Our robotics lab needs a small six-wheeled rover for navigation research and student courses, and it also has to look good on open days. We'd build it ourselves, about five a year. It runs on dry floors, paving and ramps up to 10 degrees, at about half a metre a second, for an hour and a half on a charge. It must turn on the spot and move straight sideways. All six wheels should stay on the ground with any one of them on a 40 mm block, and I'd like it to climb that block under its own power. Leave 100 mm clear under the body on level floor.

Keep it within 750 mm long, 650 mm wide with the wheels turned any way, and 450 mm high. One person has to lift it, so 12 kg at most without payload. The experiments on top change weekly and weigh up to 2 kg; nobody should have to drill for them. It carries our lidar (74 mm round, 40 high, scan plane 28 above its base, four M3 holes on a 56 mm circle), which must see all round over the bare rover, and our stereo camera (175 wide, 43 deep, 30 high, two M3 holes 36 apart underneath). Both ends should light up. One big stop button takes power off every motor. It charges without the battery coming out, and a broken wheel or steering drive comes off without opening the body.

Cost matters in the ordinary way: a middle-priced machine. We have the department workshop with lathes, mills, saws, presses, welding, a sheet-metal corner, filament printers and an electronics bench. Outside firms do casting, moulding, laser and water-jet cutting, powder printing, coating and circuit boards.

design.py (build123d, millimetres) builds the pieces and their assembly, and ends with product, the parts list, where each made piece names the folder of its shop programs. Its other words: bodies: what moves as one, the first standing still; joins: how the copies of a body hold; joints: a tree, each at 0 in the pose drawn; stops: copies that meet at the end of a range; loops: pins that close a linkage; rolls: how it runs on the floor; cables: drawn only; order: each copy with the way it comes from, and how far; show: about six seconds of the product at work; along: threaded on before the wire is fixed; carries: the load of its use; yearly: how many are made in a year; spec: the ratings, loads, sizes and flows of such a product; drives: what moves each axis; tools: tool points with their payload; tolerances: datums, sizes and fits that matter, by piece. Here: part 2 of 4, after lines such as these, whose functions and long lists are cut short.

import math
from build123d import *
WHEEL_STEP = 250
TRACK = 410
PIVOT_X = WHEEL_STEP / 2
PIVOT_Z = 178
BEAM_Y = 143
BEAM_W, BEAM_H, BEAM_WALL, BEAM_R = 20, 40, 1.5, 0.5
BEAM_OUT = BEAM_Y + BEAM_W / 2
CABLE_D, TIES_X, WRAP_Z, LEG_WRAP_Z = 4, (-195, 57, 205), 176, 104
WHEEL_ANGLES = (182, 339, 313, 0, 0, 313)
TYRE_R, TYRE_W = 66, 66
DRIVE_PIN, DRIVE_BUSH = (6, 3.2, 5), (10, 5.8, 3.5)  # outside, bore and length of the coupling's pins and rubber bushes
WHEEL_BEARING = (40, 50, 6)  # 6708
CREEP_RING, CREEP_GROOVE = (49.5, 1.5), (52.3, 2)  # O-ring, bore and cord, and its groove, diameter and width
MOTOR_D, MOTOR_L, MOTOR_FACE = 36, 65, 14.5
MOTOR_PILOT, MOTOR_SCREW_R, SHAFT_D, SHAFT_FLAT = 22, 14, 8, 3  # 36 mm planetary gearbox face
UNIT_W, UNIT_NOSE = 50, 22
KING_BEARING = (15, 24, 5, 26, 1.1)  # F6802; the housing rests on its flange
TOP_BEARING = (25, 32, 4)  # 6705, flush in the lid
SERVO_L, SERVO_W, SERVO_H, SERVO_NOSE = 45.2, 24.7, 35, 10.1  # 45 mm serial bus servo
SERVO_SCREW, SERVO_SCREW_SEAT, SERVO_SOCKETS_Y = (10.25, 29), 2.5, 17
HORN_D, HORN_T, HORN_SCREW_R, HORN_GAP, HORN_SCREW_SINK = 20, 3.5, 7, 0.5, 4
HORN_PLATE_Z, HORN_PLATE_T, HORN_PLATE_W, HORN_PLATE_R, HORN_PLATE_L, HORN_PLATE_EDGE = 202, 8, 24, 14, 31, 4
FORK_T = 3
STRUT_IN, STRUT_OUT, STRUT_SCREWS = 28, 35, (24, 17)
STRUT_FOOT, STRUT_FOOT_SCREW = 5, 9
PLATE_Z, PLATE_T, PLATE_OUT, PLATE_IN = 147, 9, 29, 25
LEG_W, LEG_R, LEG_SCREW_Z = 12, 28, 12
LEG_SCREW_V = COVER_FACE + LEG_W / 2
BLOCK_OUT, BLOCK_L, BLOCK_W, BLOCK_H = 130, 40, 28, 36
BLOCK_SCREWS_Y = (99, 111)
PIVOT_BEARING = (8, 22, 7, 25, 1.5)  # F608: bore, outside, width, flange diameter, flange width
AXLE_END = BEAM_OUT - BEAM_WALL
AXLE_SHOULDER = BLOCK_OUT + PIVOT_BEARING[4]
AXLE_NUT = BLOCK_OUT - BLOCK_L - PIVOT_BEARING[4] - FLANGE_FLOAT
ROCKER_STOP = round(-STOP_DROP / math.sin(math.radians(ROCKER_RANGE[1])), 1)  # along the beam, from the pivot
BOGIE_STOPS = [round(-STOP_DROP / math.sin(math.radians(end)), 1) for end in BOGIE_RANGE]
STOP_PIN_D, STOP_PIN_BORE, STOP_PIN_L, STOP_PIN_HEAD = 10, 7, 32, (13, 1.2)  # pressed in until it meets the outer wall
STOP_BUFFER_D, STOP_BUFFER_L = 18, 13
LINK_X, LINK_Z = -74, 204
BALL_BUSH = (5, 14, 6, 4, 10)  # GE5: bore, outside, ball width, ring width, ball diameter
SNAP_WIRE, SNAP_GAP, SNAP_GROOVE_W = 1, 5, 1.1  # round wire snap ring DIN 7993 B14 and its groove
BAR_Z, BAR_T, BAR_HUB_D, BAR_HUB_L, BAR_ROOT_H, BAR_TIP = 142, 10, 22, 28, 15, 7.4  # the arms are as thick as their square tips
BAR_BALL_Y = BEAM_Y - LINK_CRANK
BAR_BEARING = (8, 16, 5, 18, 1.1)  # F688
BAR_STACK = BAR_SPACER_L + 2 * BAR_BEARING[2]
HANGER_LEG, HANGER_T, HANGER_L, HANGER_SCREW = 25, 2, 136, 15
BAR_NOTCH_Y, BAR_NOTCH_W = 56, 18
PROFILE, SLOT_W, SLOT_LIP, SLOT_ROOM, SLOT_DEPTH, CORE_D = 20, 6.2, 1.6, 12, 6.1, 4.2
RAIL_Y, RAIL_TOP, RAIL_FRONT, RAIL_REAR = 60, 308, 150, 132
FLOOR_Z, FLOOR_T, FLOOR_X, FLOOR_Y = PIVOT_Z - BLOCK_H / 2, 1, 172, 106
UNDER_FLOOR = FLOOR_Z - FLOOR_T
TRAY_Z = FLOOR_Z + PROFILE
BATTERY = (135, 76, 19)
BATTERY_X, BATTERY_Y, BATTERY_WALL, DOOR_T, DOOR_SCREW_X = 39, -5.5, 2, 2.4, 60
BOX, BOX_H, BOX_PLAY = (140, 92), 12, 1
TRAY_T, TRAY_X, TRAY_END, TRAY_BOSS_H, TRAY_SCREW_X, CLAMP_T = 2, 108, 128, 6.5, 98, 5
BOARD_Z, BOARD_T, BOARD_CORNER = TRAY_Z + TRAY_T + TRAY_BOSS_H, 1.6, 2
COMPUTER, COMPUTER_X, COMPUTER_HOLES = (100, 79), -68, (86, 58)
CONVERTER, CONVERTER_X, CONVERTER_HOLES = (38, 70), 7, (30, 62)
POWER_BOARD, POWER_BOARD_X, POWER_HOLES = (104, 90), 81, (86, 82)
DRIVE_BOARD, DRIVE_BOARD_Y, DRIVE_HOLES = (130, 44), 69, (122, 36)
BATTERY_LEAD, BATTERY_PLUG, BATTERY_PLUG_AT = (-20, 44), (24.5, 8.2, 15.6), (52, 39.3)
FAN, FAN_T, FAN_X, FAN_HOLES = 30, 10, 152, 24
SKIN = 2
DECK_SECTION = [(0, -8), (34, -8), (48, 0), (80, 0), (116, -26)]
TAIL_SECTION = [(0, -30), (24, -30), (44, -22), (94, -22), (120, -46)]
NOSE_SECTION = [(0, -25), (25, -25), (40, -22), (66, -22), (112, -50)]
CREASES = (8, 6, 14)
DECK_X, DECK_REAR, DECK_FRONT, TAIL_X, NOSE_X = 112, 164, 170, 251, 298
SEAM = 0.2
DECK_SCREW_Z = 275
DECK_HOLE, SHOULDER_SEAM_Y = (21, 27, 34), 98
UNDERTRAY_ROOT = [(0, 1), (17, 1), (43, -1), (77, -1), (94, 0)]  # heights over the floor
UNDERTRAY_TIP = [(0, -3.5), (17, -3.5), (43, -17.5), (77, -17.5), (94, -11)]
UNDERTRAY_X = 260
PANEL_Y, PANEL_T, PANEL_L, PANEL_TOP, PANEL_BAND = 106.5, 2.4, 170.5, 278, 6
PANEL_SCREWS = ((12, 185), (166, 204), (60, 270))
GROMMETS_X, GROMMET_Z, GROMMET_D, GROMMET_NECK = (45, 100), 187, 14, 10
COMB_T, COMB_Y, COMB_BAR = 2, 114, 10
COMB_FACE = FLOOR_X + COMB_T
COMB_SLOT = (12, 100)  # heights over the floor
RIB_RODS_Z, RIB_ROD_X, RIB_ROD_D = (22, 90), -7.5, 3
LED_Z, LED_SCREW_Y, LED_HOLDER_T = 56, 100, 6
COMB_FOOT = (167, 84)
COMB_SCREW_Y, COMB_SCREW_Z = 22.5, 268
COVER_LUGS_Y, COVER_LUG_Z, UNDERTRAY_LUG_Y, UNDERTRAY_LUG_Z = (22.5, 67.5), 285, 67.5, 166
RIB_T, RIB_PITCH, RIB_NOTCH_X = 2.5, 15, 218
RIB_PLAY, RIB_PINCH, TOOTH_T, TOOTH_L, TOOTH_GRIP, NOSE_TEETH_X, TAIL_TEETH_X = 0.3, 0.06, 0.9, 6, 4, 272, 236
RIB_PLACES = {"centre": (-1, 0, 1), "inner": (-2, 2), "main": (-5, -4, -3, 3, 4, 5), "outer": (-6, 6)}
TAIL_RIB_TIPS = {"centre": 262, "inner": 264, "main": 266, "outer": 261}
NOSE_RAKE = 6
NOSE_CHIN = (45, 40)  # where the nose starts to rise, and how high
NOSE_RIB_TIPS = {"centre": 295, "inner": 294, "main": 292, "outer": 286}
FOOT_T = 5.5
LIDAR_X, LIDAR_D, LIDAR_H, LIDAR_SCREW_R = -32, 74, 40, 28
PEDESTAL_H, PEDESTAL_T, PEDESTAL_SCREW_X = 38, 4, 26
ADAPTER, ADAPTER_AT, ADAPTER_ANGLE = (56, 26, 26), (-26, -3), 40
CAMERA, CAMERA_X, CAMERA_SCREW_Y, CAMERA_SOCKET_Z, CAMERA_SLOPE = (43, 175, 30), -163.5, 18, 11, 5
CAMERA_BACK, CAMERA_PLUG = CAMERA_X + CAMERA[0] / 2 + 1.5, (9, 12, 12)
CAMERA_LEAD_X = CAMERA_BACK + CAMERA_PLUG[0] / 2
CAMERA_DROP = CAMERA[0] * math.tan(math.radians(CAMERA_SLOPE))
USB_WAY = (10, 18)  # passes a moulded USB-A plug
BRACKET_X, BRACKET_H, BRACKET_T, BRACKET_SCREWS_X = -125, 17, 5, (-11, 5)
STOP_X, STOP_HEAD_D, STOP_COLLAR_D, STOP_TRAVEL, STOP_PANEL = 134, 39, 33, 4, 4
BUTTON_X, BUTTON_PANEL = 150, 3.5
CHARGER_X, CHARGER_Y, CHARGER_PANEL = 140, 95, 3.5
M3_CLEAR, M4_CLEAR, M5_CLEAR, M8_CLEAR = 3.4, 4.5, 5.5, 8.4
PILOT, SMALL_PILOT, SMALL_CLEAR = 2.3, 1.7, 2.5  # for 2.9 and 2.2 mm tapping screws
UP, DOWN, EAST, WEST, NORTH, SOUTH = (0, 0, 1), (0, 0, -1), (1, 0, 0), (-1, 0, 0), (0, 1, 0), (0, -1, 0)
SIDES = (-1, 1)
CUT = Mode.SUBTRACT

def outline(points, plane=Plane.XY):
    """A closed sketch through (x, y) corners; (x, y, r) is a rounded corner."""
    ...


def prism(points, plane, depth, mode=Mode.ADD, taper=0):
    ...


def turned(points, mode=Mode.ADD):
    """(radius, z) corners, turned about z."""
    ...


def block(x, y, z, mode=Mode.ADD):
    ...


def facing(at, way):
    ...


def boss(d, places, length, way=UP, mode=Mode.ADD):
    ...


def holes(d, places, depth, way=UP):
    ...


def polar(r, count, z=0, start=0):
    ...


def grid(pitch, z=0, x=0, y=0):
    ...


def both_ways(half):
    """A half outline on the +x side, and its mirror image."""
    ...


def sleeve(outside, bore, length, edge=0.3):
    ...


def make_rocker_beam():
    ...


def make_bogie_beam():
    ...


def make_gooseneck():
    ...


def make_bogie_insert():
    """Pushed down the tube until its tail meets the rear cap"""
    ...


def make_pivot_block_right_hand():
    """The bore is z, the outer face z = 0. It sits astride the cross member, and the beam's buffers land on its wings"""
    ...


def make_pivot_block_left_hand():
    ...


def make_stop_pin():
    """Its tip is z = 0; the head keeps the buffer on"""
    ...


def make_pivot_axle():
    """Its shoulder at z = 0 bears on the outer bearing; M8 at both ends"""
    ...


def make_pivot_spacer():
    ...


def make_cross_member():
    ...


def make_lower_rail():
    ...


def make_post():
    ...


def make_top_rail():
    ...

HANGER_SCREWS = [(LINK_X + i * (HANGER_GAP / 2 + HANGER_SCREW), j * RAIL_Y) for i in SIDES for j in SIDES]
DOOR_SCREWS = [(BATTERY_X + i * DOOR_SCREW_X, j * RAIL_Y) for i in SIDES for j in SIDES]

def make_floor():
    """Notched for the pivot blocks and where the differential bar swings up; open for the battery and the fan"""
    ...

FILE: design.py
def make_battery_tray():
    """Goes in from below, as the battery's door, with the plug in a lane beside the battery; z = 0 is the underside of the floor"""
    lane = BATTERY_Y + BATTERY[1] / 2 + 0.5
    with BuildPart() as tray:
        with BuildSketch():
            RectangleRounded(*BOX, 2)
        extrude(amount=BOX_H - 3)
        extrude(tray.faces().sort_by(Axis.Z)[-1], amount=3, taper=20)  # finds the opening
        block(*[(BATTERY_WALL - v / 2, v / 2 - BATTERY_WALL) for v in BOX], (0, BOX_H), CUT)
        block((-BOX[0] / 2 + 30, BOX[0] / 2 - 30), (lane, lane + 1.6), (0, 8))
        with BuildSketch():
            RectangleRounded(BOX[0] + 6, BOX[1] + 6, 4)
            with GridLocations(2 * DOOR_SCREW_X, 0, 2, 1):
                SlotCenterToCenter(2 * RAIL_Y, 16, rotation=90)
        extrude(amount=-DOOR_T)
        holes(M4_CLEAR, grid((2 * DOOR_SCREW_X, 2 * RAIL_Y)), DOOR_T, DOWN)
    return tray.part


BOARD_SCREWS = (grid(COMPUTER_HOLES, x=COMPUTER_X) + grid(CONVERTER_HOLES, x=CONVERTER_X) + grid(POWER_HOLES, x=POWER_BOARD_X)
                + grid(DRIVE_HOLES, y=-DRIVE_BOARD_Y) + grid(DRIVE_HOLES, y=DRIVE_BOARD_Y))
TRAY_SCREWS = grid((2 * TRAY_SCREW_X, 2 * RAIL_Y))


def make_electronics_tray():
    """Lies on the lower rails and holds the battery down"""
    lane = RAIL_Y - PROFILE / 2 - 2
    quarter = [(TRAY_END, lane, 4), (TRAY_X, lane, 2), (TRAY_X, RAIL_Y + 10, 4), (72, RAIL_Y + 10, 4), (72, 94, 4), (20, 94, 2), (20, PANEL_Y)]
    half = [(x, -y, *r) for x, y, *r in quarter[::-1]] + quarter
    with BuildPart() as tray:
        prism(both_ways(half), Plane.XY, TRAY_T)
        with BuildSketch():
            with Locations((COMPUTER_X, 0)):
                RectangleRounded(66, 70, 6)
            with Locations((-6, 0)):
                RectangleRounded(40, 50, 6)
            with Locations((93, 0)):
                RectangleRounded(18, 62, 6)
            with Locations((-TRAY_END, 0), (TRAY_END, 0)):
                RectangleRounded(2 * (TRAY_END - TRAY_X), 68, 6)
            with Locations((0, -DRIVE_BOARD_Y - 9), (0, DRIVE_BOARD_Y + 9)):
                RectangleRounded(100, 14, 5)
            with Locations((BATTERY_LEAD[0] + 5, BATTERY_LEAD[1])):
                SlotOverall(26, 9)
        extrude(amount=TRAY_T, mode=CUT)
        for s in SIDES:  # ribs
            block((-TRAY_X, TRAY_X), (s * (RAIL_Y + 6), s * (RAIL_Y + 7.6)), (0, TRAY_T + 3.5))
            block((4 - TRAY_END, TRAY_END - 4), (s * 37, s * 38.6), (0, TRAY_T + 3.5))
        for x in (-TRAY_X + 2, -30, 30, TRAY_X - 2):
            block((x - 0.8, x + 0.8), (-RAIL_Y - 7, RAIL_Y + 7), (0, TRAY_T + 3.5))
        boss(7, BOARD_SCREWS, TRAY_T + TRAY_BOSS_H)
        holes(PILOT, BOARD_SCREWS, TRAY_T + TRAY_BOSS_H)
        boss(11, TRAY_SCREWS, CLAMP_T)
        holes(M4_CLEAR, TRAY_SCREWS, CLAMP_T)
        x, z = PANEL_SCREWS[0]
        for s in SIDES:
            block((-20, 20), (s * (PANEL_Y - 9), s * PANEL_Y), (0, 9))
            holes(PILOT, [(t * x, s * PANEL_Y, z - TRAY_Z) for t in SIDES], 9, (0, -s, 0))
    return tray.part


def make_battery_pad():
    """Soft foam, drawn free; the battery squeezes it by a third"""
    with BuildPart() as pad:
        with BuildSketch():
            RectangleRounded(60, 30, 5)
        extrude(amount=3)
    return pad.part


def board(size, pitch):
    with BuildPart() as plate:
        with BuildSketch():
            RectangleRounded(*size, BOARD_CORNER)
        extrude(amount=BOARD_T)
        holes(3.2, grid(pitch), BOARD_T)
    return plate.part


def make_power_board():
    return board(POWER_BOARD, POWER_HOLES)


def make_drive_board():
    return board(DRIVE_BOARD, DRIVE_HOLES)


# ---------------------------------------------------------------- body shell: z = 0 is the top of the rails, and both ends are drawn toward +x


def height(section, y):
    (y0, z0), (y1, z1) = next((a, b) for a, b in zip(section, section[1:]) if abs(y) <= b[0])
    return z0 + (z1 - z0) * (abs(y) - y0) / (y1 - y0)


def between(root, tip, share):
    return [(a + (c - a) * share, b + (d - b) * share) for (a, b), (c, d) in zip(root, tip)]


def skin(section, x, thickness=SKIN):
    """The shell's cross-section at x, with its creases rounded."""
    top = [(*p, r) for p, r in zip(section[1:], CREASES)] + [section[-1]]
    under = [(y, z - thickness, *r) for y, z, *r in top]
    return outline(both_ways(top + under[::-1]), Plane.YZ.offset(x))


LANE = (RAIL_Y - PROFILE / 2 - SEAM, RAIL_Y + PROFILE / 2 + SEAM)
DISH = DECK_SECTION[0][1]
BUTTON_SEAT = Location((0, *between(DECK_SECTION[1:2], DECK_SECTION[2:3], 0.5)[0]), (math.degrees(math.atan2(-DISH, DECK_SECTION[2][0] - DECK_SECTION[1][0])), 0, 0))
SHOULDER_ANGLE = math.degrees(math.atan2(-DECK_SECTION[4][1], DECK_SECTION[4][0] - DECK_SECTION[3][0]))
CHARGER_SEAT = Location((0, CHARGER_Y, height(DECK_SECTION, CHARGER_Y)), (-SHOULDER_ANGLE, 0, 0))


def make_deck_centre():
    x, slot = DECK_X - SEAM, -PROFILE / 2
    with BuildPart() as deck:
        extrude(skin(DECK_SECTION, -x), amount=2 * x, dir=EAST)
        block((-x, x), (-LANE[0], LANE[0]), (-30, 1), Mode.INTERSECT)
        for s in SIDES:  # tongues in the rails' inner slots
            prism([(s * y, z) for y, z in ((LANE[0], -1.5), (LANE[0], slot + 2.9), (LANE[0] + 3, slot + 2.9), (LANE[0] + 3, slot + 1), (LANE[0] + 1, slot + 1), (LANE[0] + 1, slot - 1),
                                           (LANE[0] + 3, slot - 1), (LANE[0] + 3, slot - 2.9), (LANE[0] - 2, slot - 2.9), (LANE[0] - 2, -2.5))], Plane.YZ.offset(-x), 2 * x)
        with BuildSketch(Plane.XY.offset(DISH - SKIN - 1)):
            with Locations(DECK_HOLE[:2]):
                RectangleRounded(DECK_HOLE[2], DECK_HOLE[2], 4)
        extrude(amount=12, mode=CUT)
    return deck.part


def make_deck_side():
    x, slot, y = DECK_X - SEAM, -PROFILE / 2, LANE[1]
    inside = y - 2 * SEAM - SLOT_LIP
    with BuildPart() as deck:
        extrude(skin(DECK_SECTION, -x), amount=2 * x, dir=EAST)
        block((-x, x), (y, 2 * y), (-40, 1), Mode.INTERSECT)
        holes(0.8, [(-x, SHOULDER_SEAM_Y, height(DECK_SECTION, SHOULDER_SEAM_Y))], 2 * x, EAST)
        tongue = [(y + 2, 8.5), (y, 8.5), (y, 2.9), (inside, 2.9), (inside, 4.5), (inside - 1.4, 4.5)]  # slides into the rail's outer slot
        prism([(v, slot + z) for v, z in tongue] + [(v, slot - min(z, 8)) for v, z in tongue[::-1]], Plane.YZ.offset(-x), 2 * x)
        lug_x, lug_z = PANEL_SCREWS[2]
        for s in SIDES:  # ribs that end in lugs for the side panels
            prism([(y + 1, -1.5), (80, -1.5), (PANEL_Y, height(DECK_SECTION, PANEL_Y) - 1.5), (PANEL_Y, lug_z - RAIL_TOP - 4), (PANEL_Y - 10, lug_z - RAIL_TOP - 4), (PANEL_Y - 14, -22), (y + 1, -17)],
                  Plane.YZ.offset(s * lug_x - 3.5), 7)
            holes(PILOT, [(s * lug_x, PANEL_Y, lug_z - RAIL_TOP)], 9, SOUTH)
    return deck.part


def deck_end(rail_end, end):
    """From the seam at x = 0 to the end cover; screwed to the posts, and to the comb."""
    rail_end, end, post, comb = rail_end - DECK_X + SEAM, end - DECK_X - SEAM, PIVOT_X + PROFILE / 2 - DECK_X, FLOOR_X - DECK_X
    wall, screw, lug = max(post, rail_end), DECK_SCREW_Z - RAIL_TOP, COMB_SCREW_Z - RAIL_TOP
    with BuildPart() as deck:
        extrude(skin(DECK_SECTION, 0), amount=end, dir=EAST)
        for s in SIDES:
            block((0, rail_end), (s * LANE[0], s * LANE[1]), (-5, 1), CUT)
            block((wall, wall + 3), (s * (LANE[0] - 1), s * (LANE[1] + 5)), (screw - 6, -1.5))  # lugs
            boss(12, [(post, s * RAIL_Y, screw)], max(CLAMP_T, wall + 3 - post), EAST)
            holes(M4_CLEAR, [(post, s * RAIL_Y, screw)], CLAMP_T, EAST)
            holes(8.2, [(post + CLAMP_T, s * RAIL_Y, screw)], 20, EAST)
            prism([(comb - 17, DISH - 1.5), (comb - 10, DISH - 1.5), (comb - 10, lug + 8), (comb, lug + 4), (comb, lug - 4), (comb - 14, lug - 4)], Plane.XZ.offset(-s * COMB_SCREW_Y - 3.5), 7)
            holes(PILOT, [(comb, s * COMB_SCREW_Y, lug)], 12, WEST)
    return deck.part


def plug_way(x, z, depth):
    prism([(x + u, v, 3) for u, v in both_ways([(USB_WAY[0] / 2, s * USB_WAY[1] / 2) for s in SIDES])], Plane.XY.offset(z), depth, CUT)


def make_deck_front():
    with BuildPart() as deck:
        add(deck_end(RAIL_FRONT, DECK_FRONT))
        plug_way(-CAMERA_LEAD_X - DECK_X, DISH - SKIN, SKIN)
    return deck.part


def make_deck_rear():
    with BuildPart() as deck:
        add(deck_end(RAIL_REAR, DECK_REAR))
        boss(40, [(STOP_X - DECK_X, 0, DISH - 1)], STOP_PANEL - 1, DOWN)
        with Locations((STOP_X - DECK_X, 0, DISH - 13)):  # a collar and two ribs take a blow on the button to the posts
            add(sleeve(42, 36, 12, 0))
        for s in SIDES:
            web = [(19, DISH - 1), *[(y, z - 1) for y, z in DECK_SECTION[1:3]], (LANE[0], -1.5), (LANE[0], DISH - 18), (25, DISH - 18), (19, DISH - 13)]
            prism([(s * y, z) for y, z in web], Plane.YZ.offset(PIVOT_X + PROFILE / 2 - DECK_X), 3)
        holes(22.3, [(STOP_X - DECK_X, 0, DISH)], STOP_PANEL, DOWN)  # 22 mm panel hole
        with Locations(Pos(BUTTON_X - DECK_X, 0, 0) * BUTTON_SEAT):
            boss(18, [(0, 0, 0)], BUTTON_PANEL, DOWN)
            holes(18, [(0, 0, 0)], 3)
            holes(17, [(0, 0, -BUTTON_PANEL)], 5, DOWN)
            holes(12.2, [(0, 0, 0)], BUTTON_PANEL, DOWN)  # 12 mm panel hole
        with Locations(Pos(CHARGER_X - DECK_X, 0, 0) * CHARGER_SEAT):  # 12 mm panel hole with two flats, for the charging socket
            boss(19, [(0, 0, -1)], CHARGER_PANEL - 1, DOWN)
            holes(12.2, [(0, 0, 0)], CHARGER_PANEL, DOWN)
            for s in SIDES:
                block((-4, 4), (s * 5.6, s * 7), (-CHARGER_PANEL, 0))
    return deck.part


def cover_height(root, tip, section, x, y):
    return height(between(DECK_SECTION, section, (x - root) / (tip - root)), y)


def end_cover(root, tip, section, plan, teeth):
    """Runs from the deck's section at x = 0 to its own at the tip, and is trimmed to the plan."""
    face = COMB_FACE - root
    with BuildPart() as cover:
        loft([skin(DECK_SECTION, 0), skin(section, tip - root + 1)], ruled=True)
        prism([(x - root, y, *r) for x, y, *r in plan] + [(x - root, -y, *r) for x, y, *r in plan[::-1]], Plane.XY.offset(-60), 61, Mode.INTERSECT)
        for y in (s * y for s in SIDES for y in COVER_LUGS_Y):  # lugs between the ribs
            z = COVER_LUG_Z - RAIL_TOP
            tops = [(x, cover_height(root, tip, section, x + root, y) - 1.6) for x in (face + 11, face)]
            prism([(face, z - 4), (face + 11, z - 4), *tops], Plane.XZ.offset(-y - 3.5), 7)
            holes(PILOT, [(face, y, z)], 9, EAST)
        for y in RIB_YS:  # two springy teeth pinch each rib near its tip
            low = rib_top(root, tip, section, teeth, (y - RIB_T / 2, y + RIB_T / 2)) + FLOOR_Z - RAIL_TOP - TOOTH_GRIP
            for s in SIDES:
                near, far = (y + s * ((RIB_T - RIB_PINCH) / 2 + t) for t in (0, TOOTH_T))
                top = cover_height(root, tip + 1, section, teeth, (near + far) / 2) - 1.3
                prism([(near, top), (near, low + 1.5), (near + s * 0.5, low), (far, low), (far, top)], Plane.YZ.offset(teeth - root - TOOTH_L / 2), TOOTH_L)
    return cover.part


def make_tail_cover():
    return end_cover(DECK_REAR, TAIL_X, TAIL_SECTION, [(DECK_REAR - 1, 125), (TAIL_X - 28, 125), (TAIL_X, 92, 20)], TAIL_TEETH_X)


def make_nose_cover():
    return end_cover(DECK_FRONT, NOSE_X, NOSE_SECTION, [(DECK_FRONT - 1, 117), (NOSE_X - 64, 114, 130), (NOSE_X, 85, 24)], NOSE_TEETH_X)


def make_undertray():
    """Under the tail ribs; x = 0 is the comb's face and z = 0 the floor."""
    length, w = UNDERTRAY_X - COMB_FACE, UNDERTRAY_TIP[-1][0] + 1
    with BuildPart() as tray:
        loft([skin(UNDERTRAY_ROOT, 0), skin(UNDERTRAY_TIP, length + 1)], ruled=True)
        prism([(-1, -w), (length, -w, 14), (length, w, 14), (-1, w)], Plane.XY.offset(-30), 40, Mode.INTERSECT)
        for s in SIDES:
            z = UNDERTRAY_LUG_Z - FLOOR_Z
            prism([(0, -2.3), (24, -6.9), (11, z + 4), (0, z + 4)], Plane.XZ.offset(-s * UNDERTRAY_LUG_Y - 3.5), 7)
            holes(PILOT, [(0, s * UNDERTRAY_LUG_Y, z)], 9, EAST)
    return tray.part


RIB_YS = sorted(k * RIB_PITCH for places in RIB_PLACES.values() for k in places)


def make_rib_comb():
    """End wall of the body, lying on its outer face: x is across, y is up from the floor, +z is inside."""
    rise, bar = RAIL_TOP - FLOOR_Z - 6.5, COMB_T + COMB_BAR
    span = RIB_YS[-1] + 6
    with BuildPart() as comb:
        prism(both_ways([(y, rise + z) for y, z in DECK_SECTION[1:-1]] + [(COMB_Y, rise + height(DECK_SECTION, COMB_Y)), (COMB_Y, -FLOOR_T)]), Plane.XY, COMB_T)
        for y in RIB_RODS_Z:  # toothed bars and bosses
            block((-span, span), (y - 5, y + 5), (0, bar))
            holes(RIB_ROD_D + 0.4, [(-span, y, -RIB_ROD_X)], 2 * span, EAST)
            prism([(y - 1.1, 1.1 - RIB_ROD_X), (y + 1.1, 1.1 - RIB_ROD_X), (y, 2.5 - RIB_ROD_X)], Plane.YZ.offset(-span), 2 * span, CUT)  # teardrop roof
        for x in RIB_YS:
            block((x - (RIB_T + RIB_PLAY) / 2, x + (RIB_T + RIB_PLAY) / 2), COMB_SLOT, (0, bar), CUT)
        side_x, side_z = PANEL_SCREWS[1]
        for s in SIDES:
            boss(7, [(s * LED_SCREW_Y, LED_Z, 0)], bar)
            holes(PILOT, [(s * LED_SCREW_Y, LED_Z, bar)], 9, DOWN)
            block((s * COMB_FOOT[1] - 4, s * COMB_FOOT[1] + 4), (0, 10), (0, bar))
            holes(PILOT, [(s * COMB_FOOT[1], 0, COMB_FACE - COMB_FOOT[0])], 10, NORTH)
            block((s * (PANEL_Y - 9), s * PANEL_Y), (side_z - FLOOR_Z - 6, side_z - FLOOR_Z + 4), (0, bar))
            holes(PILOT, [(s * PANEL_Y, side_z - FLOOR_Z, COMB_FACE - side_x)], 9, (-s, 0, 0))
            screws = [(y, COVER_LUG_Z) for y in COVER_LUGS_Y] + [(COMB_SCREW_Y, COMB_SCREW_Z), (UNDERTRAY_LUG_Y, UNDERTRAY_LUG_Z)]
            holes(M3_CLEAR, [(s * y, z - FLOOR_Z, 0) for y, z in screws], COMB_T)
    return comb.part


def make_rib_rod():
    with BuildPart() as rod:
        boss(RIB_ROD_D, [(0, 0, 0.3 - PANEL_Y)], 2 * PANEL_Y - 0.6)
    return rod.part


def make_led_holder():
    """Its channel faces the ribs' roots at z = 0"""
    with BuildPart() as holder:
        with BuildSketch():
            RectangleRounded(2 * LED_SCREW_Y + 9, 15, 3)
        extrude(amount=LED_HOLDER_T)
        block((-RIB_YS[-1] - 5, RIB_YS[-1] + 5), (-5.3, 5.3), (0, 2.4), CUT)
        holes(6, [(RIB_PITCH / 2, 0, 0)], LED_HOLDER_T)
        holes(3.2, [(s * LED_SCREW_Y, 0, 0) for s in SIDES], LED_HOLDER_T)
    return holder.part


def rib(kind, edge):
    """Flat: x runs out from the comb's face, y is up from the floor. The root passes through the comb, onto two rods."""
    low, high, root = COMB_SLOT[0] + 0.2, COMB_SLOT[1] - 0.2, -COMB_T - COMB_BAR
    faces = [k * RIB_PITCH + s * RIB_T / 2 for k in RIB_PLACES[kind] for s in SIDES]
    with BuildPart() as part:
        prism([(0, high), (root, high, 1), (root, low, 1), (0, low), *edge(kind, faces)], Plane.XY, RIB_T)
        holes(RIB_ROD_D + 0.4, [(RIB_ROD_X, y, 0) for y in RIB_RODS_Z], RIB_T)
        for a, b in ((RIB_RODS_Z[0] + 7, LED_Z - 7), (LED_Z + 7, RIB_RODS_Z[1] - 7)):  # the tongue between them takes the light in
            prism([(root, a), (-COMB_T - 0.5, a, 3), (-COMB_T - 0.5, b, 3), (root, b)], Plane.XY, RIB_T, CUT)
    return part.part


def rib_top(root, tip, section, x, faces):
    return round(min(cover_height(root, tip, section, x, y) for y in faces) + RAIL_TOP - FLOOR_Z - SKIN - 1, 1)


def tail_edge(kind, faces):
    tip, notch = TAIL_RIB_TIPS[kind] - COMB_FACE, RIB_NOTCH_X - COMB_FACE
    first, last = (rib_top(DECK_REAR, TAIL_X, TAIL_SECTION, x, faces) for x in (COMB_FACE, TAIL_X))
    under = [round(max(height(section, y) for y in faces) + 1, 1) for section in (UNDERTRAY_ROOT, UNDERTRAY_TIP)]
    return [(0, under[0]), (tip, under[1], 10), (tip, 21, 12), (notch, 41, 12), (notch, 68, 6), (tip, 84, 9), (tip, last - 9, 10), (TAIL_X - COMB_FACE, last, 10), (0, first)]


def nose_edge(kind, faces):
    tip = NOSE_RIB_TIPS[kind]
    first, last = (rib_top(DECK_FRONT, NOSE_X, NOSE_SECTION, x, faces) for x in (COMB_FACE, tip))
    return [(0, 0), (NOSE_CHIN[0], 0, 20), (tip - COMB_FACE - NOSE_RAKE, NOSE_CHIN[1], 20), (tip - COMB_FACE, last, 2), (0, first)]


def make_tail_rib_centre():
    return rib("centre", tail_edge)


def make_tail_rib_inner():
    return rib("inner", tail_edge)


def make_tail_rib_main():
    return rib("main", tail_edge)


def make_tail_rib_outer():
    return rib("outer", tail_edge)


def make_nose_rib_centre():
    return rib("centre", nose_edge)


def make_nose_rib_inner():
    return rib("inner", nose_edge)


def make_nose_rib_main():
    return rib("main", nose_edge)


def make_nose_rib_outer():
    return rib("outer", nose_edge)


def make_side_panel_right_hand():
    """Half a side, lying on its inner face: x runs from the middle of the body, y is up from the floor."""
    top, ear = PANEL_TOP - FLOOR_Z, BLOCK_W / 2 + 1
    sill = BLOCK_H + 1.5
    with BuildPart() as panel:
        prism([(-10, 73), (101, 73), (190, 126), (150, 130), (99, 103), (-10, 103)], Plane.XY.offset(PANEL_T), PANEL_BAND, taper=20)
        block((SEAM / 2, PANEL_L), (0, top), (0, PANEL_T + PANEL_BAND), Mode.INTERSECT)
        block((SEAM / 2, PANEL_L), (0, top), (0, PANEL_T))
        prism([(sill, 0), (sill, PANEL_T + 9), (sill + 1.5, PANEL_T + 9), (sill + 5, PANEL_T, 9), (sill + 16, PANEL_T), (sill + 16, 0)], Plane.YZ.offset(SEAM / 2), 104)
        block((PIVOT_X - ear, PIVOT_X + ear), (0, PIVOT_Z - FLOOR_Z + ear), (0, PANEL_T), CUT)  # notches and cable holes behind the beams
        block((-LINK_X - BAR_NOTCH_W / 2, -LINK_X + BAR_NOTCH_W / 2), (0, 8), (0, PANEL_T), CUT)
        for x in GROMMETS_X:  # open below, so that the leads' plugs pass; the hole without a grommet lets the fan's air out
            block((x - GROMMET_NECK / 2, x + GROMMET_NECK / 2), (0, GROMMET_Z - FLOOR_Z), (0, PANEL_T), CUT)
        holes(GROMMET_D, [(x, GROMMET_Z - FLOOR_Z, 0) for x in GROMMETS_X], PANEL_T)
        holes(M3_CLEAR, [(x, z - FLOOR_Z, 0) for x, z in PANEL_SCREWS], PANEL_T)
    return panel.part


def make_side_panel_left_hand():
    with BuildPart() as panel:
        add(mirror(make_side_panel_right_hand(), Plane.YZ, mode=Mode.PRIVATE))
    return panel.part


NAME_PLATE = (163, 38, 0.5)


def make_name_plate():
    x, y = NAME_PLATE[0] / 2, NAME_PLATE[1] / 2
    with BuildPart() as plate:
        prism([(-x, -y, 1), (x, -y, 1), (x, y - 15, 1), (x - 9, y, 1), (-x, y, 1)], Plane.XY, NAME_PLATE[2])
    return plate.part


def make_lidar_pedestal():
    inner, foot, under = RAIL_Y - 12, RAIL_Y + 11, PEDESTAL_H - PEDESTAL_T
    with BuildPart() as pedestal:
        prism(both_ways([(inner - 1, under, 2), (inner + 2, 0), (foot, 0), (foot, FOOT_T), (inner + 6, FOOT_T), (inner + 3, PEDESTAL_H, 3)]), Plane.YZ.offset(-35), 70)
        for s in SIDES:
            prism([(-15, FOOT_T), (15, FOOT_T), (15, 2 * PEDESTAL_H), (-15, 2 * PEDESTAL_H)], Plane.XZ.offset(-s * (inner + 2) - 8), 16, CUT)
        prism([(x, s * y, *r) for s, t in ((1, 1), (-1, -1)) for x, y, *r in ((t * 31, inner + 6), (t * 35, inner + 6), (t * 35, foot, 5), (-t * 35, foot, 5), (-t * 35, inner + 6), (-t * 31, inner + 6))],
              Plane.XY, PEDESTAL_H, Mode.INTERSECT)
        holes(M4_CLEAR, grid((2 * PEDESTAL_SCREW_X, 2 * RAIL_Y)), FOOT_T)
        holes(M3_CLEAR, polar(LIDAR_SCREW_R, 4, under, 45), PEDESTAL_T)
        holes(12, [(0, 0, under)], PEDESTAL_T)
    return pedestal.part


def make_camera_bracket():
    foot, under, camera = RAIL_Y + 13, BRACKET_H - BRACKET_T, CAMERA_X - BRACKET_X
    with BuildPart() as bracket:
        prism(both_ways([(39, under, 4), (50, 0), (foot, 0), (foot, FOOT_T), (52, FOOT_T, 4), (42, BRACKET_H, 6)]), Plane.YZ.offset(-19), 38)
        prism(both_ways([(19, -foot, 4), (19, foot, 4)]), Plane.XY, BRACKET_H, Mode.INTERSECT)
        prism([(-18, -26), (camera - 10, -26, 8), (camera - 10, 26, 8), (-18, 26)], Plane.XY.offset(under), BRACKET_T)  # tongue under the camera
        holes(M4_CLEAR, [(x, s * RAIL_Y, 0) for x in BRACKET_SCREWS_X for s in SIDES], FOOT_T)
        holes(M3_CLEAR, [(x, s * CAMERA_SCREW_Y, under) for x in (camera, 4) for s in SIDES], BRACKET_T)
        plug_way(CAMERA_LEAD_X - BRACKET_X, under, BRACKET_T)
    return bracket.part


# ---------------------------------------------------------------- bought units


def make_gear_motor():
    """The gearbox's face is z = 0; the encoder's cap is at the rear."""
    r = MOTOR_D / 2
    with BuildPart() as motor:
        turned([(SHAFT_D / 2 + 0.05, 2), (MOTOR_PILOT / 2, 2), (MOTOR_PILOT / 2, 0), (r - 0.4, 0), (r, -0.4), (r, -27), (r - 0.5, -27), (r - 0.5, 8 - MOTOR_L, 1),
                (r - 2.5, 8 - MOTOR_L), (r - 2.5, -MOTOR_L, 1), (0, -MOTOR_L), (0, -7), (SHAFT_D / 2 + 0.05, -7)])
        holes(3, polar(MOTOR_SCREW_R, 4, 0, 45), 7, DOWN)
        block((-7, 7), (-2.3, 2.3), (-MOTOR_L, 6 - MOTOR_L), CUT)  # keyed 6-way socket
    return motor.part


def make_gear_motor_shaft():
    with BuildPart() as shaft:
        turned([(0, -6.9), (SHAFT_D / 2, -6.9), (SHAFT_D / 2, 12.6), (SHAFT_D / 2 - 0.4, 13), (0, 13)])
        block((SHAFT_FLAT, SHAFT_D), (-SHAFT_D, SHAFT_D), (4, 13), CUT)
    return shaft.part


HORN_TOP = SERVO_H + HORN_GAP + HORN_T

def make_steering_servo():
    with BuildPart() as servo:
        prism(both_ways([(SERVO_W / 2, -SERVO_NOSE, 2), (SERVO_W / 2, SERVO_L - SERVO_NOSE, 2)]), Plane.XY, SERVO_H)
        holes(6, [(0, 0, SERVO_H)], 8, DOWN)
        holes(SMALL_PILOT, [(s * SERVO_SCREW[0], SERVO_SCREW[1], SERVO_H) for s in SIDES], 6, DOWN)
        for s in SIDES:  # keyed bus sockets, sunk in the underside
            block((s * 0.5, s * SERVO_W), (SERVO_SOCKETS_Y - 3, SERVO_SOCKETS_Y + 3), (0, 6), CUT)
    return servo.part


def make_servo_horn():
    with BuildPart() as horn:
        turned([(0, SERVO_H - 7.9), (2.95, SERVO_H - 7.9), (2.95, HORN_TOP - HORN_T), (HORN_D / 2, HORN_TOP - HORN_T), (HORN_D / 2, HORN_TOP), (0, HORN_TOP)])
        holes(3, polar(HORN_SCREW_R, 4, HORN_TOP, 45), HORN_T, DOWN)
    return horn.part


def race(bore, outside):
    return (bore + 0.32 * (outside - bore)) / 2


def inner_ring(bore, outside, width, *_):
    with BuildPart() as ring:
        r = race(bore, outside)
        turned([(bore / 2, 0.2), (bore / 2 + 0.2, 0), (r, 0), (r, width), (bore / 2 + 0.2, width), (bore / 2, width - 0.2)])
    return ring.part


def outer_ring(bore, outside, width, flange=0, flange_t=0):
    """With its two seals, which lie a little below the faces; a flange stands at z = 0."""
    r, seal, land = outside / 2, race(bore, outside) + 0.05, outside / 2 - 0.12 * (outside - bore)
    rim = [(flange / 2, 0), (flange / 2, flange_t), (r, flange_t)] if flange else [(r - 0.2, 0), (r, 0.2)]
    with BuildPart() as ring:
        turned([(seal, 0.3), (land, 0.3), (land, 0), *rim, (r, width - 0.2), (r - 0.2, width), (land, width), (land, width - 0.3), (seal, width - 0.3)])
    return ring.part


def make_wheel_bearing_inner():
    return inner_ring(*WHEEL_BEARING)


def make_wheel_bearing_outer():
    return outer_ring(*WHEEL_BEARING)


def make_steering_bearing_inner():
    return inner_ring(*KING_BEARING)


def make_steering_bearing_outer():
    return outer_ring(*KING_BEARING)


def make_upper_bearing_inner():
    return inner_ring(*TOP_BEARING)


def make_upper_bearing_outer():
    return outer_ring(*TOP_BEARING)


def make_pivot_bearing_inner():
    return inner_ring(*PIVOT_BEARING)


def make_pivot_bearing_outer():
    return outer_ring(*PIVOT_BEARING)


def make_bar_bearing_inner():
    return inner_ring(*BAR_BEARING)


def make_bar_bearing_outer():
    return outer_ring(*BAR_BEARING)


def make_ball_bush_ball():
    bore, _, width, _, d = BALL_BUSH
    with BuildPart() as ball:
        Sphere(d / 2)
        Box(d, d, width, mode=Mode.INTERSECT)
        Cylinder(bore / 2, width, mode=CUT)
    return ball.part


def make_ball_bush_ring():
    _, outside, _, width, d = BALL_BUSH
    with BuildPart() as ring:
        Cylinder(outside / 2, width)
        chamfer(ring.edges().filter_by(GeomType.CIRCLE), 0.3)
        Sphere(d / 2 + 0.03, mode=CUT)
    return ring.part


def make_link_snap_ring():
    gap = math.degrees(2 * math.asin(SNAP_GAP / BALL_BUSH[1]))
    with BuildPart() as ring:
        Torus(BALL_BUSH[1] / 2, SNAP_WIRE / 2, major_angle=360 - gap, rotation=(0, 0, gap / 2))
    return ring.part


def make_creep_ring():
    with BuildPart() as ring:
        Torus(sum(CREEP_RING) / 2, CREEP_RING[1] / 2)
    return ring.part


def make_drive_pin():
    return sleeve(*DRIVE_PIN, 0)


def make_drive_bush():
    return sleeve(*DRIVE_BUSH, 0)


def make_battery():
    with BuildPart() as pack:
        prism(both_ways([(BATTERY[1] / 2, 0, 6), (BATTERY[1] / 2, BATTERY[2], 6)]), Plane.YZ.offset(-BATTERY[0] / 2), BATTERY[0])
    return pack.part


def make_battery_plug():
    """Both halves, mated. It stands in the tray beside the battery, and comes down with it on the lead's slack"""
    length, w, h = BATTERY_PLUG
    with BuildPart() as plug:
        prism(both_ways([(w / 2, 0), (w / 2, h - 2.6), (w / 2 - 2.6, h)]), Plane.YZ.offset(-length / 2), length)
    return plug.part


def make_computer():
    with BuildPart() as computer:
        add(board(COMPUTER, COMPUTER_HOLES))
        block((-35, 35), (-22, 23), (BOARD_T, 10))
        for k in range(12):  # heat sink, with its fan on top
            block((-29 + 5 * k, -27 + 5 * k), (-19, 20), (10, 22))
        block((-29, 28), (-19, 20), (22, 30))
        holes(34, [(0, 0, 30)], 3, DOWN)
        block((40, 49), (-6, 6), (BOARD_T, 11))  # supply terminal
        for x in (-37, -21, -5, 11):  # USB and network sockets
            block((x, x + 14), (-COMPUTER[1] / 2, -24), (BOARD_T, 17))
        block((-25, 26), (30, 35), (BOARD_T, 10))
    return computer.part


def make_converter():
    with BuildPart() as converter:
        add(board(CONVERTER, CONVERTER_HOLES))
        for s in SIDES:
            block((s * 11, s * 19), (-22, 22), (BOARD_T, 24))
            block((-10, 10), (s * 25, s * 35), (BOARD_T, 14))
            boss(10, [(0, s * 18, BOARD_T)], 16)
        boss(20, [(0, 0, BOARD_T)], 14)
    return converter.part


def make_fan():
    with BuildPart() as fan:
        with BuildSketch():
            RectangleRounded(FAN, FAN, 2.5)
            Circle(FAN / 2 - 1, mode=CUT)
        extrude(amount=FAN_T)
        boss(16, [(0, 0, 1)], FAN_T - 1)
        for angle in (0, 90):
            with Locations(Rot(0, 0, angle)):
                block((0.5 - FAN / 2, FAN / 2 - 0.5), (-1, 1), (FAN_T - 1.5, FAN_T))
        with Locations(*[Rot(0, 0, 360 * k / 7) * Location((10.3, 0, 4.5), (50, 0, 0)) for k in range(7)]):
            Box(5.6, 7, 0.8)
        holes(3.2, grid((FAN_HOLES, FAN_HOLES)), FAN_T)
    return fan.part


def make_led_strip():
    with BuildPart() as strip:
        block((-RIB_YS[-1] - 4.5, RIB_YS[-1] + 4.5), (-5, 5), (0, 0.5))
        with Locations(*[(x, 0, 1.3) for x in RIB_YS]):
            Box(5, 5, 1.6)
    return strip.part


def make_lidar():
    r = LIDAR_D / 2
    with BuildPart() as lidar:
        turned([(0, 0), (r, 0, 1), (r, 19), (r - 1.2, 19.5), (r - 1.5, 26), (r - 2.2, 26.5), (r - 3, LIDAR_H, 7), (0, LIDAR_H)])
        holes(3, polar(LIDAR_SCREW_R, 4, 0, 45), 6)
    return lidar.part


def make_lidar_adapter():
    with BuildPart() as adapter:
        with BuildSketch():
            RectangleRounded(*ADAPTER[:2], 2)
        extrude(amount=ADAPTER[2])
        block((ADAPTER[0] / 2 - 10, ADAPTER[0] / 2), (-2.25, 2.25), (13, 25), CUT)  # USB-A socket
    return adapter.part


def make_usb_plug():
    with BuildPart() as plug:
        block((-9, 0), (-2.27, 2.27), (-6.02, 6.02))
        prism(both_ways([(4, -7, 1.5), (4, 7, 1.5)]), Plane.YZ, 20)
    return plug.part


def usb_c(grip, z=0):
    """The mouth of a USB-C socket."""
    return both_ways([(4.2 + grip, z + s * (1.3 + grip), 1.2) for s in SIDES])


def make_camera_plug():
    """Angled, with its lead downward; the socket's face is x = 0"""
    length, w, h = CAMERA_PLUG
    with BuildPart() as plug:
        prism(usb_c(0.02), Plane.YZ.offset(-6), 6)
        prism(both_ways([(w / 2, 4 - h, 2), (w / 2, 4, 2)]), Plane.YZ, length)
    return plug.part


def make_camera():
    """Looks along -x; its underside is z = 0."""
    x, y, h = CAMERA[0] / 2, CAMERA[1] / 2, CAMERA[2]
    with BuildPart() as camera:
        loft([outline(both_ways([(y, 0, 9), (y, top, 9)]), Plane.YZ.offset(at)) for at, top in ((-x, h - CAMERA_DROP), (x, h))], ruled=True)
        fillet(camera.faces().filter_by(Axis.X).edges(), 1.5)
        holes(18, [(-x, s * 60, (h - CAMERA_DROP) / 2) for s in SIDES], 1.5, EAST)  # lenses
        boss(12, [(1.5 - x, s * 60, (h - CAMERA_DROP) / 2) for s in SIDES], 1, WEST)
        screws = [(x, s * (y - 9), h / 2 + t * 7) for s in SIDES for t in SIDES]
        boss(5.5, screws, 1, EAST)
        holes(2.5, screws, 1, EAST)
        prism(both_ways([(17, 3, 3), (17, 19, 3)]), Plane.YZ.offset(x - 1.5), 1.5, CUT)
        prism(both_ways([(13, 6, 4), (13, 16, 4)]), Plane.YZ.offset(x - 1.5), 3)
        prism(usb_c(0, CAMERA_SOCKET_Z), Plane.YZ.offset(x - 5), 7, CUT)
        holes(3, [(0, s * CAMERA_SCREW_Y, 0) for s in SIDES], 6)
    return camera.part


def make_stop_button_collar():
    r = STOP_COLLAR_D / 2
    with BuildPart() as collar:
        turned([(0, -18), (10.4, -18), (11, -17), (11, -16), (10.5, -16), (10.5, -14), (11, -14), (11, 0), (r, 0), (r, 18), (0, 18)])
    return collar.part


def make_stop_button_head():
    r, skirt = STOP_HEAD_D / 2, STOP_COLLAR_D / 2 + 0.1
    with BuildPart() as head:
        turned([(skirt, 11), (skirt + 0.9, 11), (skirt + 1.2, 19), (r, 27), (r, 31, 1.5), (0, 32), (0, 18 + STOP_TRAVEL), (skirt, 18 + STOP_TRAVEL)])
        holes(2.4, polar(r + 0.5, 24, 23), 9)
    return head.part


def make_stop_button_nut():
    with BuildPart() as nut:
        boss(29, [(0, 0, 0)], 6)
        holes(3, polar(14.5, 12), 6)
        holes(22, [(0, 0, 0)], 6)
    return nut.part


def make_stop_button_contacts():
    with BuildPart() as contacts:
        block((-14.5, 14.5), (-14.5, 14.5), (-6, 0))
        turned([(0, 0), (11, 0), (10.5, -1), (10.5, -2), (11, -2), (11, -4), (0, -4)], CUT)  # snaps onto the stem
        for s in SIDES:
            block((-18, 18), (s * 0.2, s * 10), (-33, -6))
            holes(6, [(t * 13, s * 5, -33) for t in SIDES], 2)
    return contacts.part


def make_main_button():
    with BuildPart() as button:
        turned([(0, -16), (5, -16), (5, -11), (6, -11), (6, 0), (7, 0), (7, 0.8), (6, 1.5), (4.6, 1.5), (4.6, 1), (4.3, 1), (4.3, 1.5), (0, 1.5)])
        for s in SIDES:
            block((s * 2.5 - 0.3, s * 2.5 + 0.3), (-1, 1), (-20, -16))
    return button.part


def make_main_button_nut():
    with BuildPart() as nut:
        with BuildSketch():
            RegularPolygon(7, 6, major_radius=False)
            Circle(6, mode=CUT)
        extrude(amount=2)
    return nut.part


def make_charging_socket():
    with BuildPart() as jack:
        turned([(0, -14), (6, -14), (6, 0), (6.9, 0), (6.9, 1.5), (6.4, 2), (3.15, 2), (3.15, -8), (1.2, -8), (1.2, 1), (0, 1)])
        for s in SIDES:
            block((-6, 6), (s * 5.5, s * 6), (-14, 0), CUT)
            block((-1.1, 1.1), (s * 2 - 0.2, s * 2 + 0.2), (-18.5, -14))
    return jack.part


def make_charging_socket_nut():
    return make_main_button_nut()


def make_aerial():
    with BuildPart() as aerial:
        block((-22, 22), (-2.5, 2.5), (0, 0.6))
        boss(3.4, [(-2, 0, 2)], 21, EAST)
    return aerial.part


def label(length, width):
    with BuildPart() as paper:
        block((-length / 2, length / 2), (-width / 2, width / 2), (0, 0.2))
    return paper.part


def make_cover_label():
    return label(48, 40)


def make_camera_label():
    return label(38, 66)


def make_lidar_label():
    with BuildPart() as foil:
        boss(44, [(0, 0, 0)], 0.2)
    return foil.part


def make_grommet():
    r, neck = GROMMET_D / 2, GROMMET_D / 2 + 0.1  # the neck is squeezed in its hole
    with BuildPart() as grommet:
        turned([(r - 2, -5), (r - 1, -5), (r - 1, -1.5), (r, -1.5), (r + 0.8, 0), (neck, 0), (neck, PANEL_T), (r + 2, PANEL_T), (r + 2, PANEL_T + 1.5, 1), (r - 2, PANEL_T + 1.5)])
    return grommet.part


def make_relief_tie():
    """Draws the grommet's sleeve tight on the cables"""
    r = GROMMET_D / 2 - 1.2
    with BuildPart() as tie:
        add(sleeve(2 * r + 2, 2 * r, 2.5, 0))
        block((r + 0.3, r + 4.3), (-2.3, 2.3), (-1, 2.9))
    return tie.part


def make_cable_tie():
    """Drawn round a beam and the cables on top of it; z is along the beam."""
    w, h = BEAM_W / 2, BEAM_H / 2
    with BuildPart() as tie:
        prism(both_ways([(w + 1, -h - 1, 1), (w + 1, h + 0.5, 1), (5, h + 5, 2.5)]), Plane.XY.offset(-1.25), 2.5)
        prism(both_ways([(w, -h), (w, h), (4.7, h + 4, 2)]), Plane.XY.offset(-1.25), 2.5, CUT)
        block((w - 4, w + 1), (-h - 4.6, -h - 0.5), (-2.3, 2.3))
    return tie.part


def tape(width):
    """Round a flat bar, whose middle is the origin, and the cable beside it at -x."""
    w, h = FORK_T / 2, width / 2
    with BuildPart() as wrap:
        prism([(w + 0.5, -h - 0.5), (w + 0.5, h + 0.5), (-w - 0.3, h + 0.5), (-w - 4.7, 2.4, 2), (-w - 4.7, -2.4, 2), (-w - 0.3, -h - 0.5)], Plane.XY, 12)
        prism([(w, -h), (w, h), (-w, h), (-w - 4.2, 2, 1.5), (-w - 4.2, -2, 1.5), (-w, -h)], Plane.XY, 12, CUT)
    return wrap.part


def make_cable_wrap():
    return tape(STRUT_OUT - STRUT_IN)


def make_leg_wrap():
    """Keeps the cable off the tyre"""
    return tape(LEG_W)


def make_stop_buffer():
    return sleeve(STOP_BUFFER_D, STOP_PIN_D - 0.4, STOP_BUFFER_L, 0)


def make_slot_nut():
    """M4 nut for slot 6; it bears under the lips at z = 0, and the slot runs along x. Its leaf keeps it in place when the screw is out."""
    bottom = SLOT_LIP - SLOT_DEPTH
    with BuildPart() as nut:
        prism(both_ways([(2.9, 1.3), (2.9, 0), (5, 0), (5, -2.1), (4, -3.1)]), Plane.YZ.offset(-2.9), 5.8)
        prism([(2.4, -2.8), (6, bottom + 0.3), (7, bottom + 0.3), (7, bottom), (5.9, bottom), (2.4, -3.1)], Plane.XZ.offset(-1.5), 3)
        holes(4, [(0, 0, -3.1)], 4.4)
    return nut.part


# ---------------------------------------------------------------- fasteners: the head bears at z = 0 and the shank points to -z


def shank(d, length):
    return [(0, -length), (0.38 * d, -length), (d / 2, 0.12 * d - length), (d / 2, 0)]


def socket(across, top, depth):
    with BuildPart() as key:
        with BuildSketch(Plane.XY.offset(top)):
            RegularPolygon(across / 2, 6, major_radius=False)
        extrude(amount=-depth)
    return key.part


def tapping_screw(d, length):
    r, h = 0.95 * d, 0.83 * d
    with BuildPart() as screw:
        turned([(0, -length), (0.1 * d, -length), (d / 2, 0.8 * d - length), (d / 2, 0), (r, 0), (r, 0.58 * h), (0.62 * d, h), (0, h)])
        block((-d / 2, d / 2), (-0.1 * d, 0.1 * d), (h / 2, h), CUT)
        block((-0.1 * d, 0.1 * d), (-d / 2, d / 2), (h / 2, h), CUT)
    return screw.part


def button_screw(d, length):
    r, h = 0.95 * d, 0.55 * d
    with BuildPart() as screw:
        turned([*shank(d, length), (r, 0), (r, 0.15 * h), (0.86 * d, 0.4 * h), (0.4 * d, h), (0, h)])
        add(socket(0.62 * d, h, 0.6 * h), mode=CUT)
    return screw.part


def cap_screw(d, length):
    r = {3: 5.5, 5: 8.5}[d] / 2
    with BuildPart() as screw:
        turned([*shank(d, length), (r, 0), (r, 0.9 * d), (r - 0.1 * d, d), (0, d)])
        add(socket(0.8 * d, d, 0.55 * d), mode=CUT)
    return screw.part


def hexagon(across, high):
    with BuildPart() as part:
        add(socket(across, high, high))
        turned([(0, 0), (across / 2, 0), (0.6 * across, 0.075 * across), (0.6 * across, high - 0.075 * across), (across / 2, high), (0, high)], Mode.INTERSECT)
    return part.part


def hex_bolt(d, length):
    with BuildPart() as bolt:
        add(hexagon(*{5: (8, 3.5), 8: (13, 5.3)}[d]))
        turned([*shank(d, length), (0, 0)])
    return bolt.part


def lock_nut(d):
    across, high, top = {3: (5.5, 2.4, 4), 5: (8, 4.7, 6.2), 8: (13, 6.8, 9.2)}[d]
    with BuildPart() as nut:
        add(hexagon(across, high))
        turned([(0, high), (0.47 * across, high), (0.4 * across, top), (0, top)])
        holes(d, [(0, 0, 0)], top)
    return nut.part


def set_screw(d, length):
    with BuildPart() as screw:
        turned([*shank(d, length), (0, 0)])
        add(socket(d / 2, 0, 0.6 * d), mode=CUT)
    return screw.part


# ---------------------------------------------------------------- places

STATION_NAMES = [f"{row} {side}" for side in ("left", "right") for row in ("front", "middle", "rear")]
STATION_AT = [(x * WHEEL_STEP, s * TRACK / 2) for s in SIDES for x in (-1, 0, 1)]
HALF_TURN = Rot(0, 0, 180)
UNITS = [Pos(x, y, 0) * Rot(0, 0, 0 if y < 0 else 180) for x, y in STATION_AT]
HUBS = [unit * Pos(0, 0, TYRE_R) * Rot(90, 0, 0) for unit in UNITS]
WHEELS = [hub * Rot(0, 0, angle) for hub, angle in zip(HUBS, WHEEL_ANGLES)]
TYRES = [wheel * Rot(0 if y < 0 else 180, 0, 0) for wheel, (_, y) in zip(WHEELS, STATION_AT)]
CAPS = [Pos(x + way * UNIT_W / 2, math.copysign(BEAM_Y, y), PIVOT_Z) * Rot(0, 0, 90 - 90 * way) for x, y in STATION_AT for way in [1 if x > 0 else -1]]
WRAPS = [Pos(x - (HORN_PLATE_W + FORK_T) / 2, y + math.copysign(STRUT_IN + STRUT_OUT, y) / 2, WRAP_Z) for x, y in STATION_AT]
STRUT_FIXINGS = [(v, HORN_PLATE_Z + HORN_PLATE_T / 2) for v in STRUT_SCREWS] + [(STRUT_FOOT_SCREW, PLATE_Z)]
LEG_WRAPS = [Pos(x - (UNIT_W + FORK_T) / 2, y + math.copysign(1, y) * LEG_SCREW_V, LEG_WRAP_Z) for x, y in STATION_AT]


def fork_side(u):
    """A leg or strut whose face toward +x lies at u."""
    return Location(Plane((u, 0, PLATE_Z), SOUTH, WEST))


def outward(x, s, y, z):
    """At a distance y from the middle on side s: +z points outboard and +y up."""
    return Location(Plane((x, s * y, z), (-s, 0, 0), (0, s, 0)))


def on_shell(x, y, section):
    """Lying on the left shoulder of the deck."""
    return Pos(x, -y, RAIL_TOP + height(section, y)) * Rot(SHOULDER_ANGLE, 0, 0)


def on_cover(root, tip, section, x):
    z = [cover_height(root, tip + 1, section, at, 0) for at in (x, x + 1)]
    return Pos(x, 0, RAIL_TOP + z[0]) * Rot(0, math.degrees(math.atan(z[0] - z[1])), 0)


PIVOTS = [(x * PIVOT_X, s) for x in (-1, 1) for s in SIDES]  # rockers, then bogies; left, then right
PIVOT_BLOCKS = [outward(x, s, BLOCK_OUT, PIVOT_Z) for x, s in PIVOTS]
ROCKERS = [Pos(-PIVOT_X, s * BEAM_Y, PIVOT_Z) for s in SIDES]
BOGIES = [Pos(PIVOT_X, s * BEAM_Y, PIVOT_Z) * Rot(90 + 90 * s, 0, 0) for s in SIDES]
STOP_PINS = [facing((x, s * AXLE_END, PIVOT_Z), (0, -s, 0)) for s in SIDES for x in (ROCKER_STOP - PIVOT_X, *[PIVOT_X + v for v in BOGIE_STOPS])]
PIVOT_BEARINGS = [outward(x, s, y, PIVOT_Z) * Rot(turn, 0, 0) for x, s in PIVOTS for y, turn in ((AXLE_SHOULDER, 180), (AXLE_NUT, 0))]
BALLS = [outward(LINK_X, s, y, z) for s in SIDES for y, z in ((BEAM_Y, LINK_Z), (BAR_BALL_Y, BAR_Z))]
BAR = Location(Plane((LINK_X, 0, BAR_Z), NORTH, EAST))
BAR_BEARINGS = [facing((LINK_X + s * BAR_STACK / 2, 0, BAR_Z), (-s, 0, 0)) for s in SIDES]
ENDS = [HALF_TURN, Location()]  # nose, tail
COMB = Location(Plane((COMB_FACE, 0, FLOOR_Z), SOUTH, WEST))
TIES = [(x, s) for s in SIDES for x in TIES_X]
GROMMETS = [outward(x, s, PANEL_Y, GROMMET_Z) for s in SIDES for x in (-GROMMETS_X[0], GROMMETS_X[1])]
ADAPTER_PLACE = Pos(*ADAPTER_AT, RAIL_TOP + DISH) * Rot(0, 0, ADAPTER_ANGLE)
STOP_PLACE = Pos(STOP_X, 0, RAIL_TOP + DISH)
AERIAL_PLACE = on_shell(-135, 100, DECK_SECTION) * Rot(0, 0, 24)
BUTTON_PLACE = Pos(BUTTON_X, 0, RAIL_TOP) * BUTTON_SEAT
CHARGER_PLACE = Pos(CHARGER_X, 0, RAIL_TOP) * CHARGER_SEAT
CAMERA_PLUG_AT = (CAMERA_BACK, 0, RAIL_TOP + BRACKET_H + CAMERA_SOCKET_Z)


def rib_places(end, kind):
    return [end * Location(Plane((COMB_FACE, k * RIB_PITCH + RIB_T / 2, FLOOR_Z), EAST, SOUTH)) for k in RIB_PLACES[kind]]


def slot(at, way, along=EAST):
    """A place on a profile's face: +z points out of it, and the slot runs along x."""
    return Location(Plane(at, along, way))


# Each M4 slot fixing: its place on the profile's face, and the thickness that its screw clamps
SLOT_FIXINGS = ([(slot((x, y, FLOOR_Z), DOWN), FLOOR_T + HANGER_T) for x, y in HANGER_SCREWS]
                + [(slot((x, y, FLOOR_Z), DOWN), FLOOR_T + DOOR_T) for x, y in DOOR_SCREWS]
                + [(slot((x, y, TRAY_Z), UP), CLAMP_T) for x, y, _ in TRAY_SCREWS]
                + [(slot((i * (PIVOT_X + PROFILE / 2), j * RAIL_Y, DECK_SCREW_Z), (i, 0, 0), UP), CLAMP_T) for i in SIDES for j in SIDES]
                + [(slot((LIDAR_X + i * PEDESTAL_SCREW_X, j * RAIL_Y, RAIL_TOP), UP), FOOT_T) for i in SIDES for j in SIDES]
                + [(slot((BRACKET_X + x, j * RAIL_Y, RAIL_TOP), UP), FOOT_T) for x in BRACKET_SCREWS_X for j in SIDES])
SUNK_HEADS = UNDER_FLOOR - PROFILE + SLOT_DEPTH

if __name__ == "__main__":

    def copies(piece, places):
        return [place * piece for place in places]

    def each(frames, *places):
        return [frame * place for frame in frames for place in places]

    def heads(points, way):
        return [facing(at, way) for at in points]

    small_tapper, short_tapper, long_tapper = tapping_screw(2.2, 9.5), tapping_screw(2.9, 9.5), tapping_screw(2.9, 13)
    nut_m5, nut_m8 = lock_nut(5), lock_nut(8)

    assembly = Compound(children=[
        Pos(0, 0, UNDER_FLOOR) * make_floor(),  # Floor-1
        *copies(make_cross_member(), [Pos(s * PIVOT_X, 0, UNDER_FLOOR - PROFILE / 2) * Rot(0, 0, 90) for s in SIDES]),  # Cross member
        *copies(make_lower_rail(), [Pos(0, s * RAIL_Y, FLOOR_Z + PROFILE / 2) for s in SIDES]),  # Lower rail
        *copies(make_post(), [Pos(x, s * RAIL_Y, TRAY_Z) * Rot(0, -90, 0) for x, s in PIVOTS]),  # Post
        *copies(make_top_rail(), [Pos(0, s * RAIL_Y, RAIL_TOP - PROFILE / 2) for s in SIDES]),  # Top rail
        *copies(cap_screw(5, 50), heads([(x, s * RAIL_Y, SUNK_HEADS) for x, s in PIVOTS], DOWN)),  # Post screw
        *copies(button_screw(5, 12), [Pos(x, s * RAIL_Y, RAIL_TOP - PROFILE + SLOT_LIP) for x, s in PIVOTS]),  # Rail screw
        *copies(make_slot_nut(), [at * Pos(0, 0, -SLOT_LIP) for at, _ in SLOT_FIXINGS]),  # Slot nut
        *copies(button_screw(4, 8), [at * Pos(0, 0, clamped) for at, clamped in SLOT_FIXINGS[:8]]),  # Floor screw
        *copies(button_screw(4, 10), [at * Pos(0, 0, clamped) for at, clamped in SLOT_FIXINGS[8:]]),  # Slot screw

        *copies(make_pivot_block_left_hand(), PIVOT_BLOCKS[::3]),  # Pivot block left hand
        *copies(make_pivot_block_right_hand(), PIVOT_BLOCKS[1:3]),  # Pivot block right hand
        *copies(cap_screw(5, 25), heads([(x, s * y, SUNK_HEADS) for x, s in PIVOTS for y in BLOCK_SCREWS_Y], DOWN)),  # Block screw
        *copies(make_pivot_bearing_outer(), PIVOT_BEARINGS),  # Pivot bearing outer
        *copies(make_pivot_bearing_inner(), PIVOT_BEARINGS),  # Pivot bearing inner
        *copies(make_pivot_spacer(), [outward(x, s, AXLE_NUT + PIVOT_BEARING[2], PIVOT_Z) for x, s in PIVOTS]),  # Pivot spacer
        *copies(make_pivot_axle(), [outward(x, s, AXLE_SHOULDER, PIVOT_Z) for x, s in PIVOTS]),  # Pivot axle
        *copies(nut_m8, [outward(x, s, AXLE_NUT, PIVOT_Z) * Rot(180, 0, 0) for x, s in PIVOTS]),  # Axle nut
        *copies(hex_bolt(8, 12), [outward(x, s, BEAM_OUT, PIVOT_Z) for x, s in PIVOTS]),  # Beam bolt
        *copies(make_rocker_beam(), [at * Rot(90 + 90 * s, 0, 0) for at, s in zip(ROCKERS, SIDES)]),  # Rocker beam
        *copies(make_gooseneck(), ROCKERS),  # Gooseneck
        *copies(make_bogie_beam(), BOGIES),  # Bogie beam
        *copies(make_bogie_insert(), BOGIES),  # Bogie insert
        *copies(make_stop_pin(), STOP_PINS),  # Stop pin
        *copies(make_stop_buffer(), each(STOP_PINS, Pos(0, 0, STOP_PIN_L - STOP_BUFFER_L))),  # Stop buffer
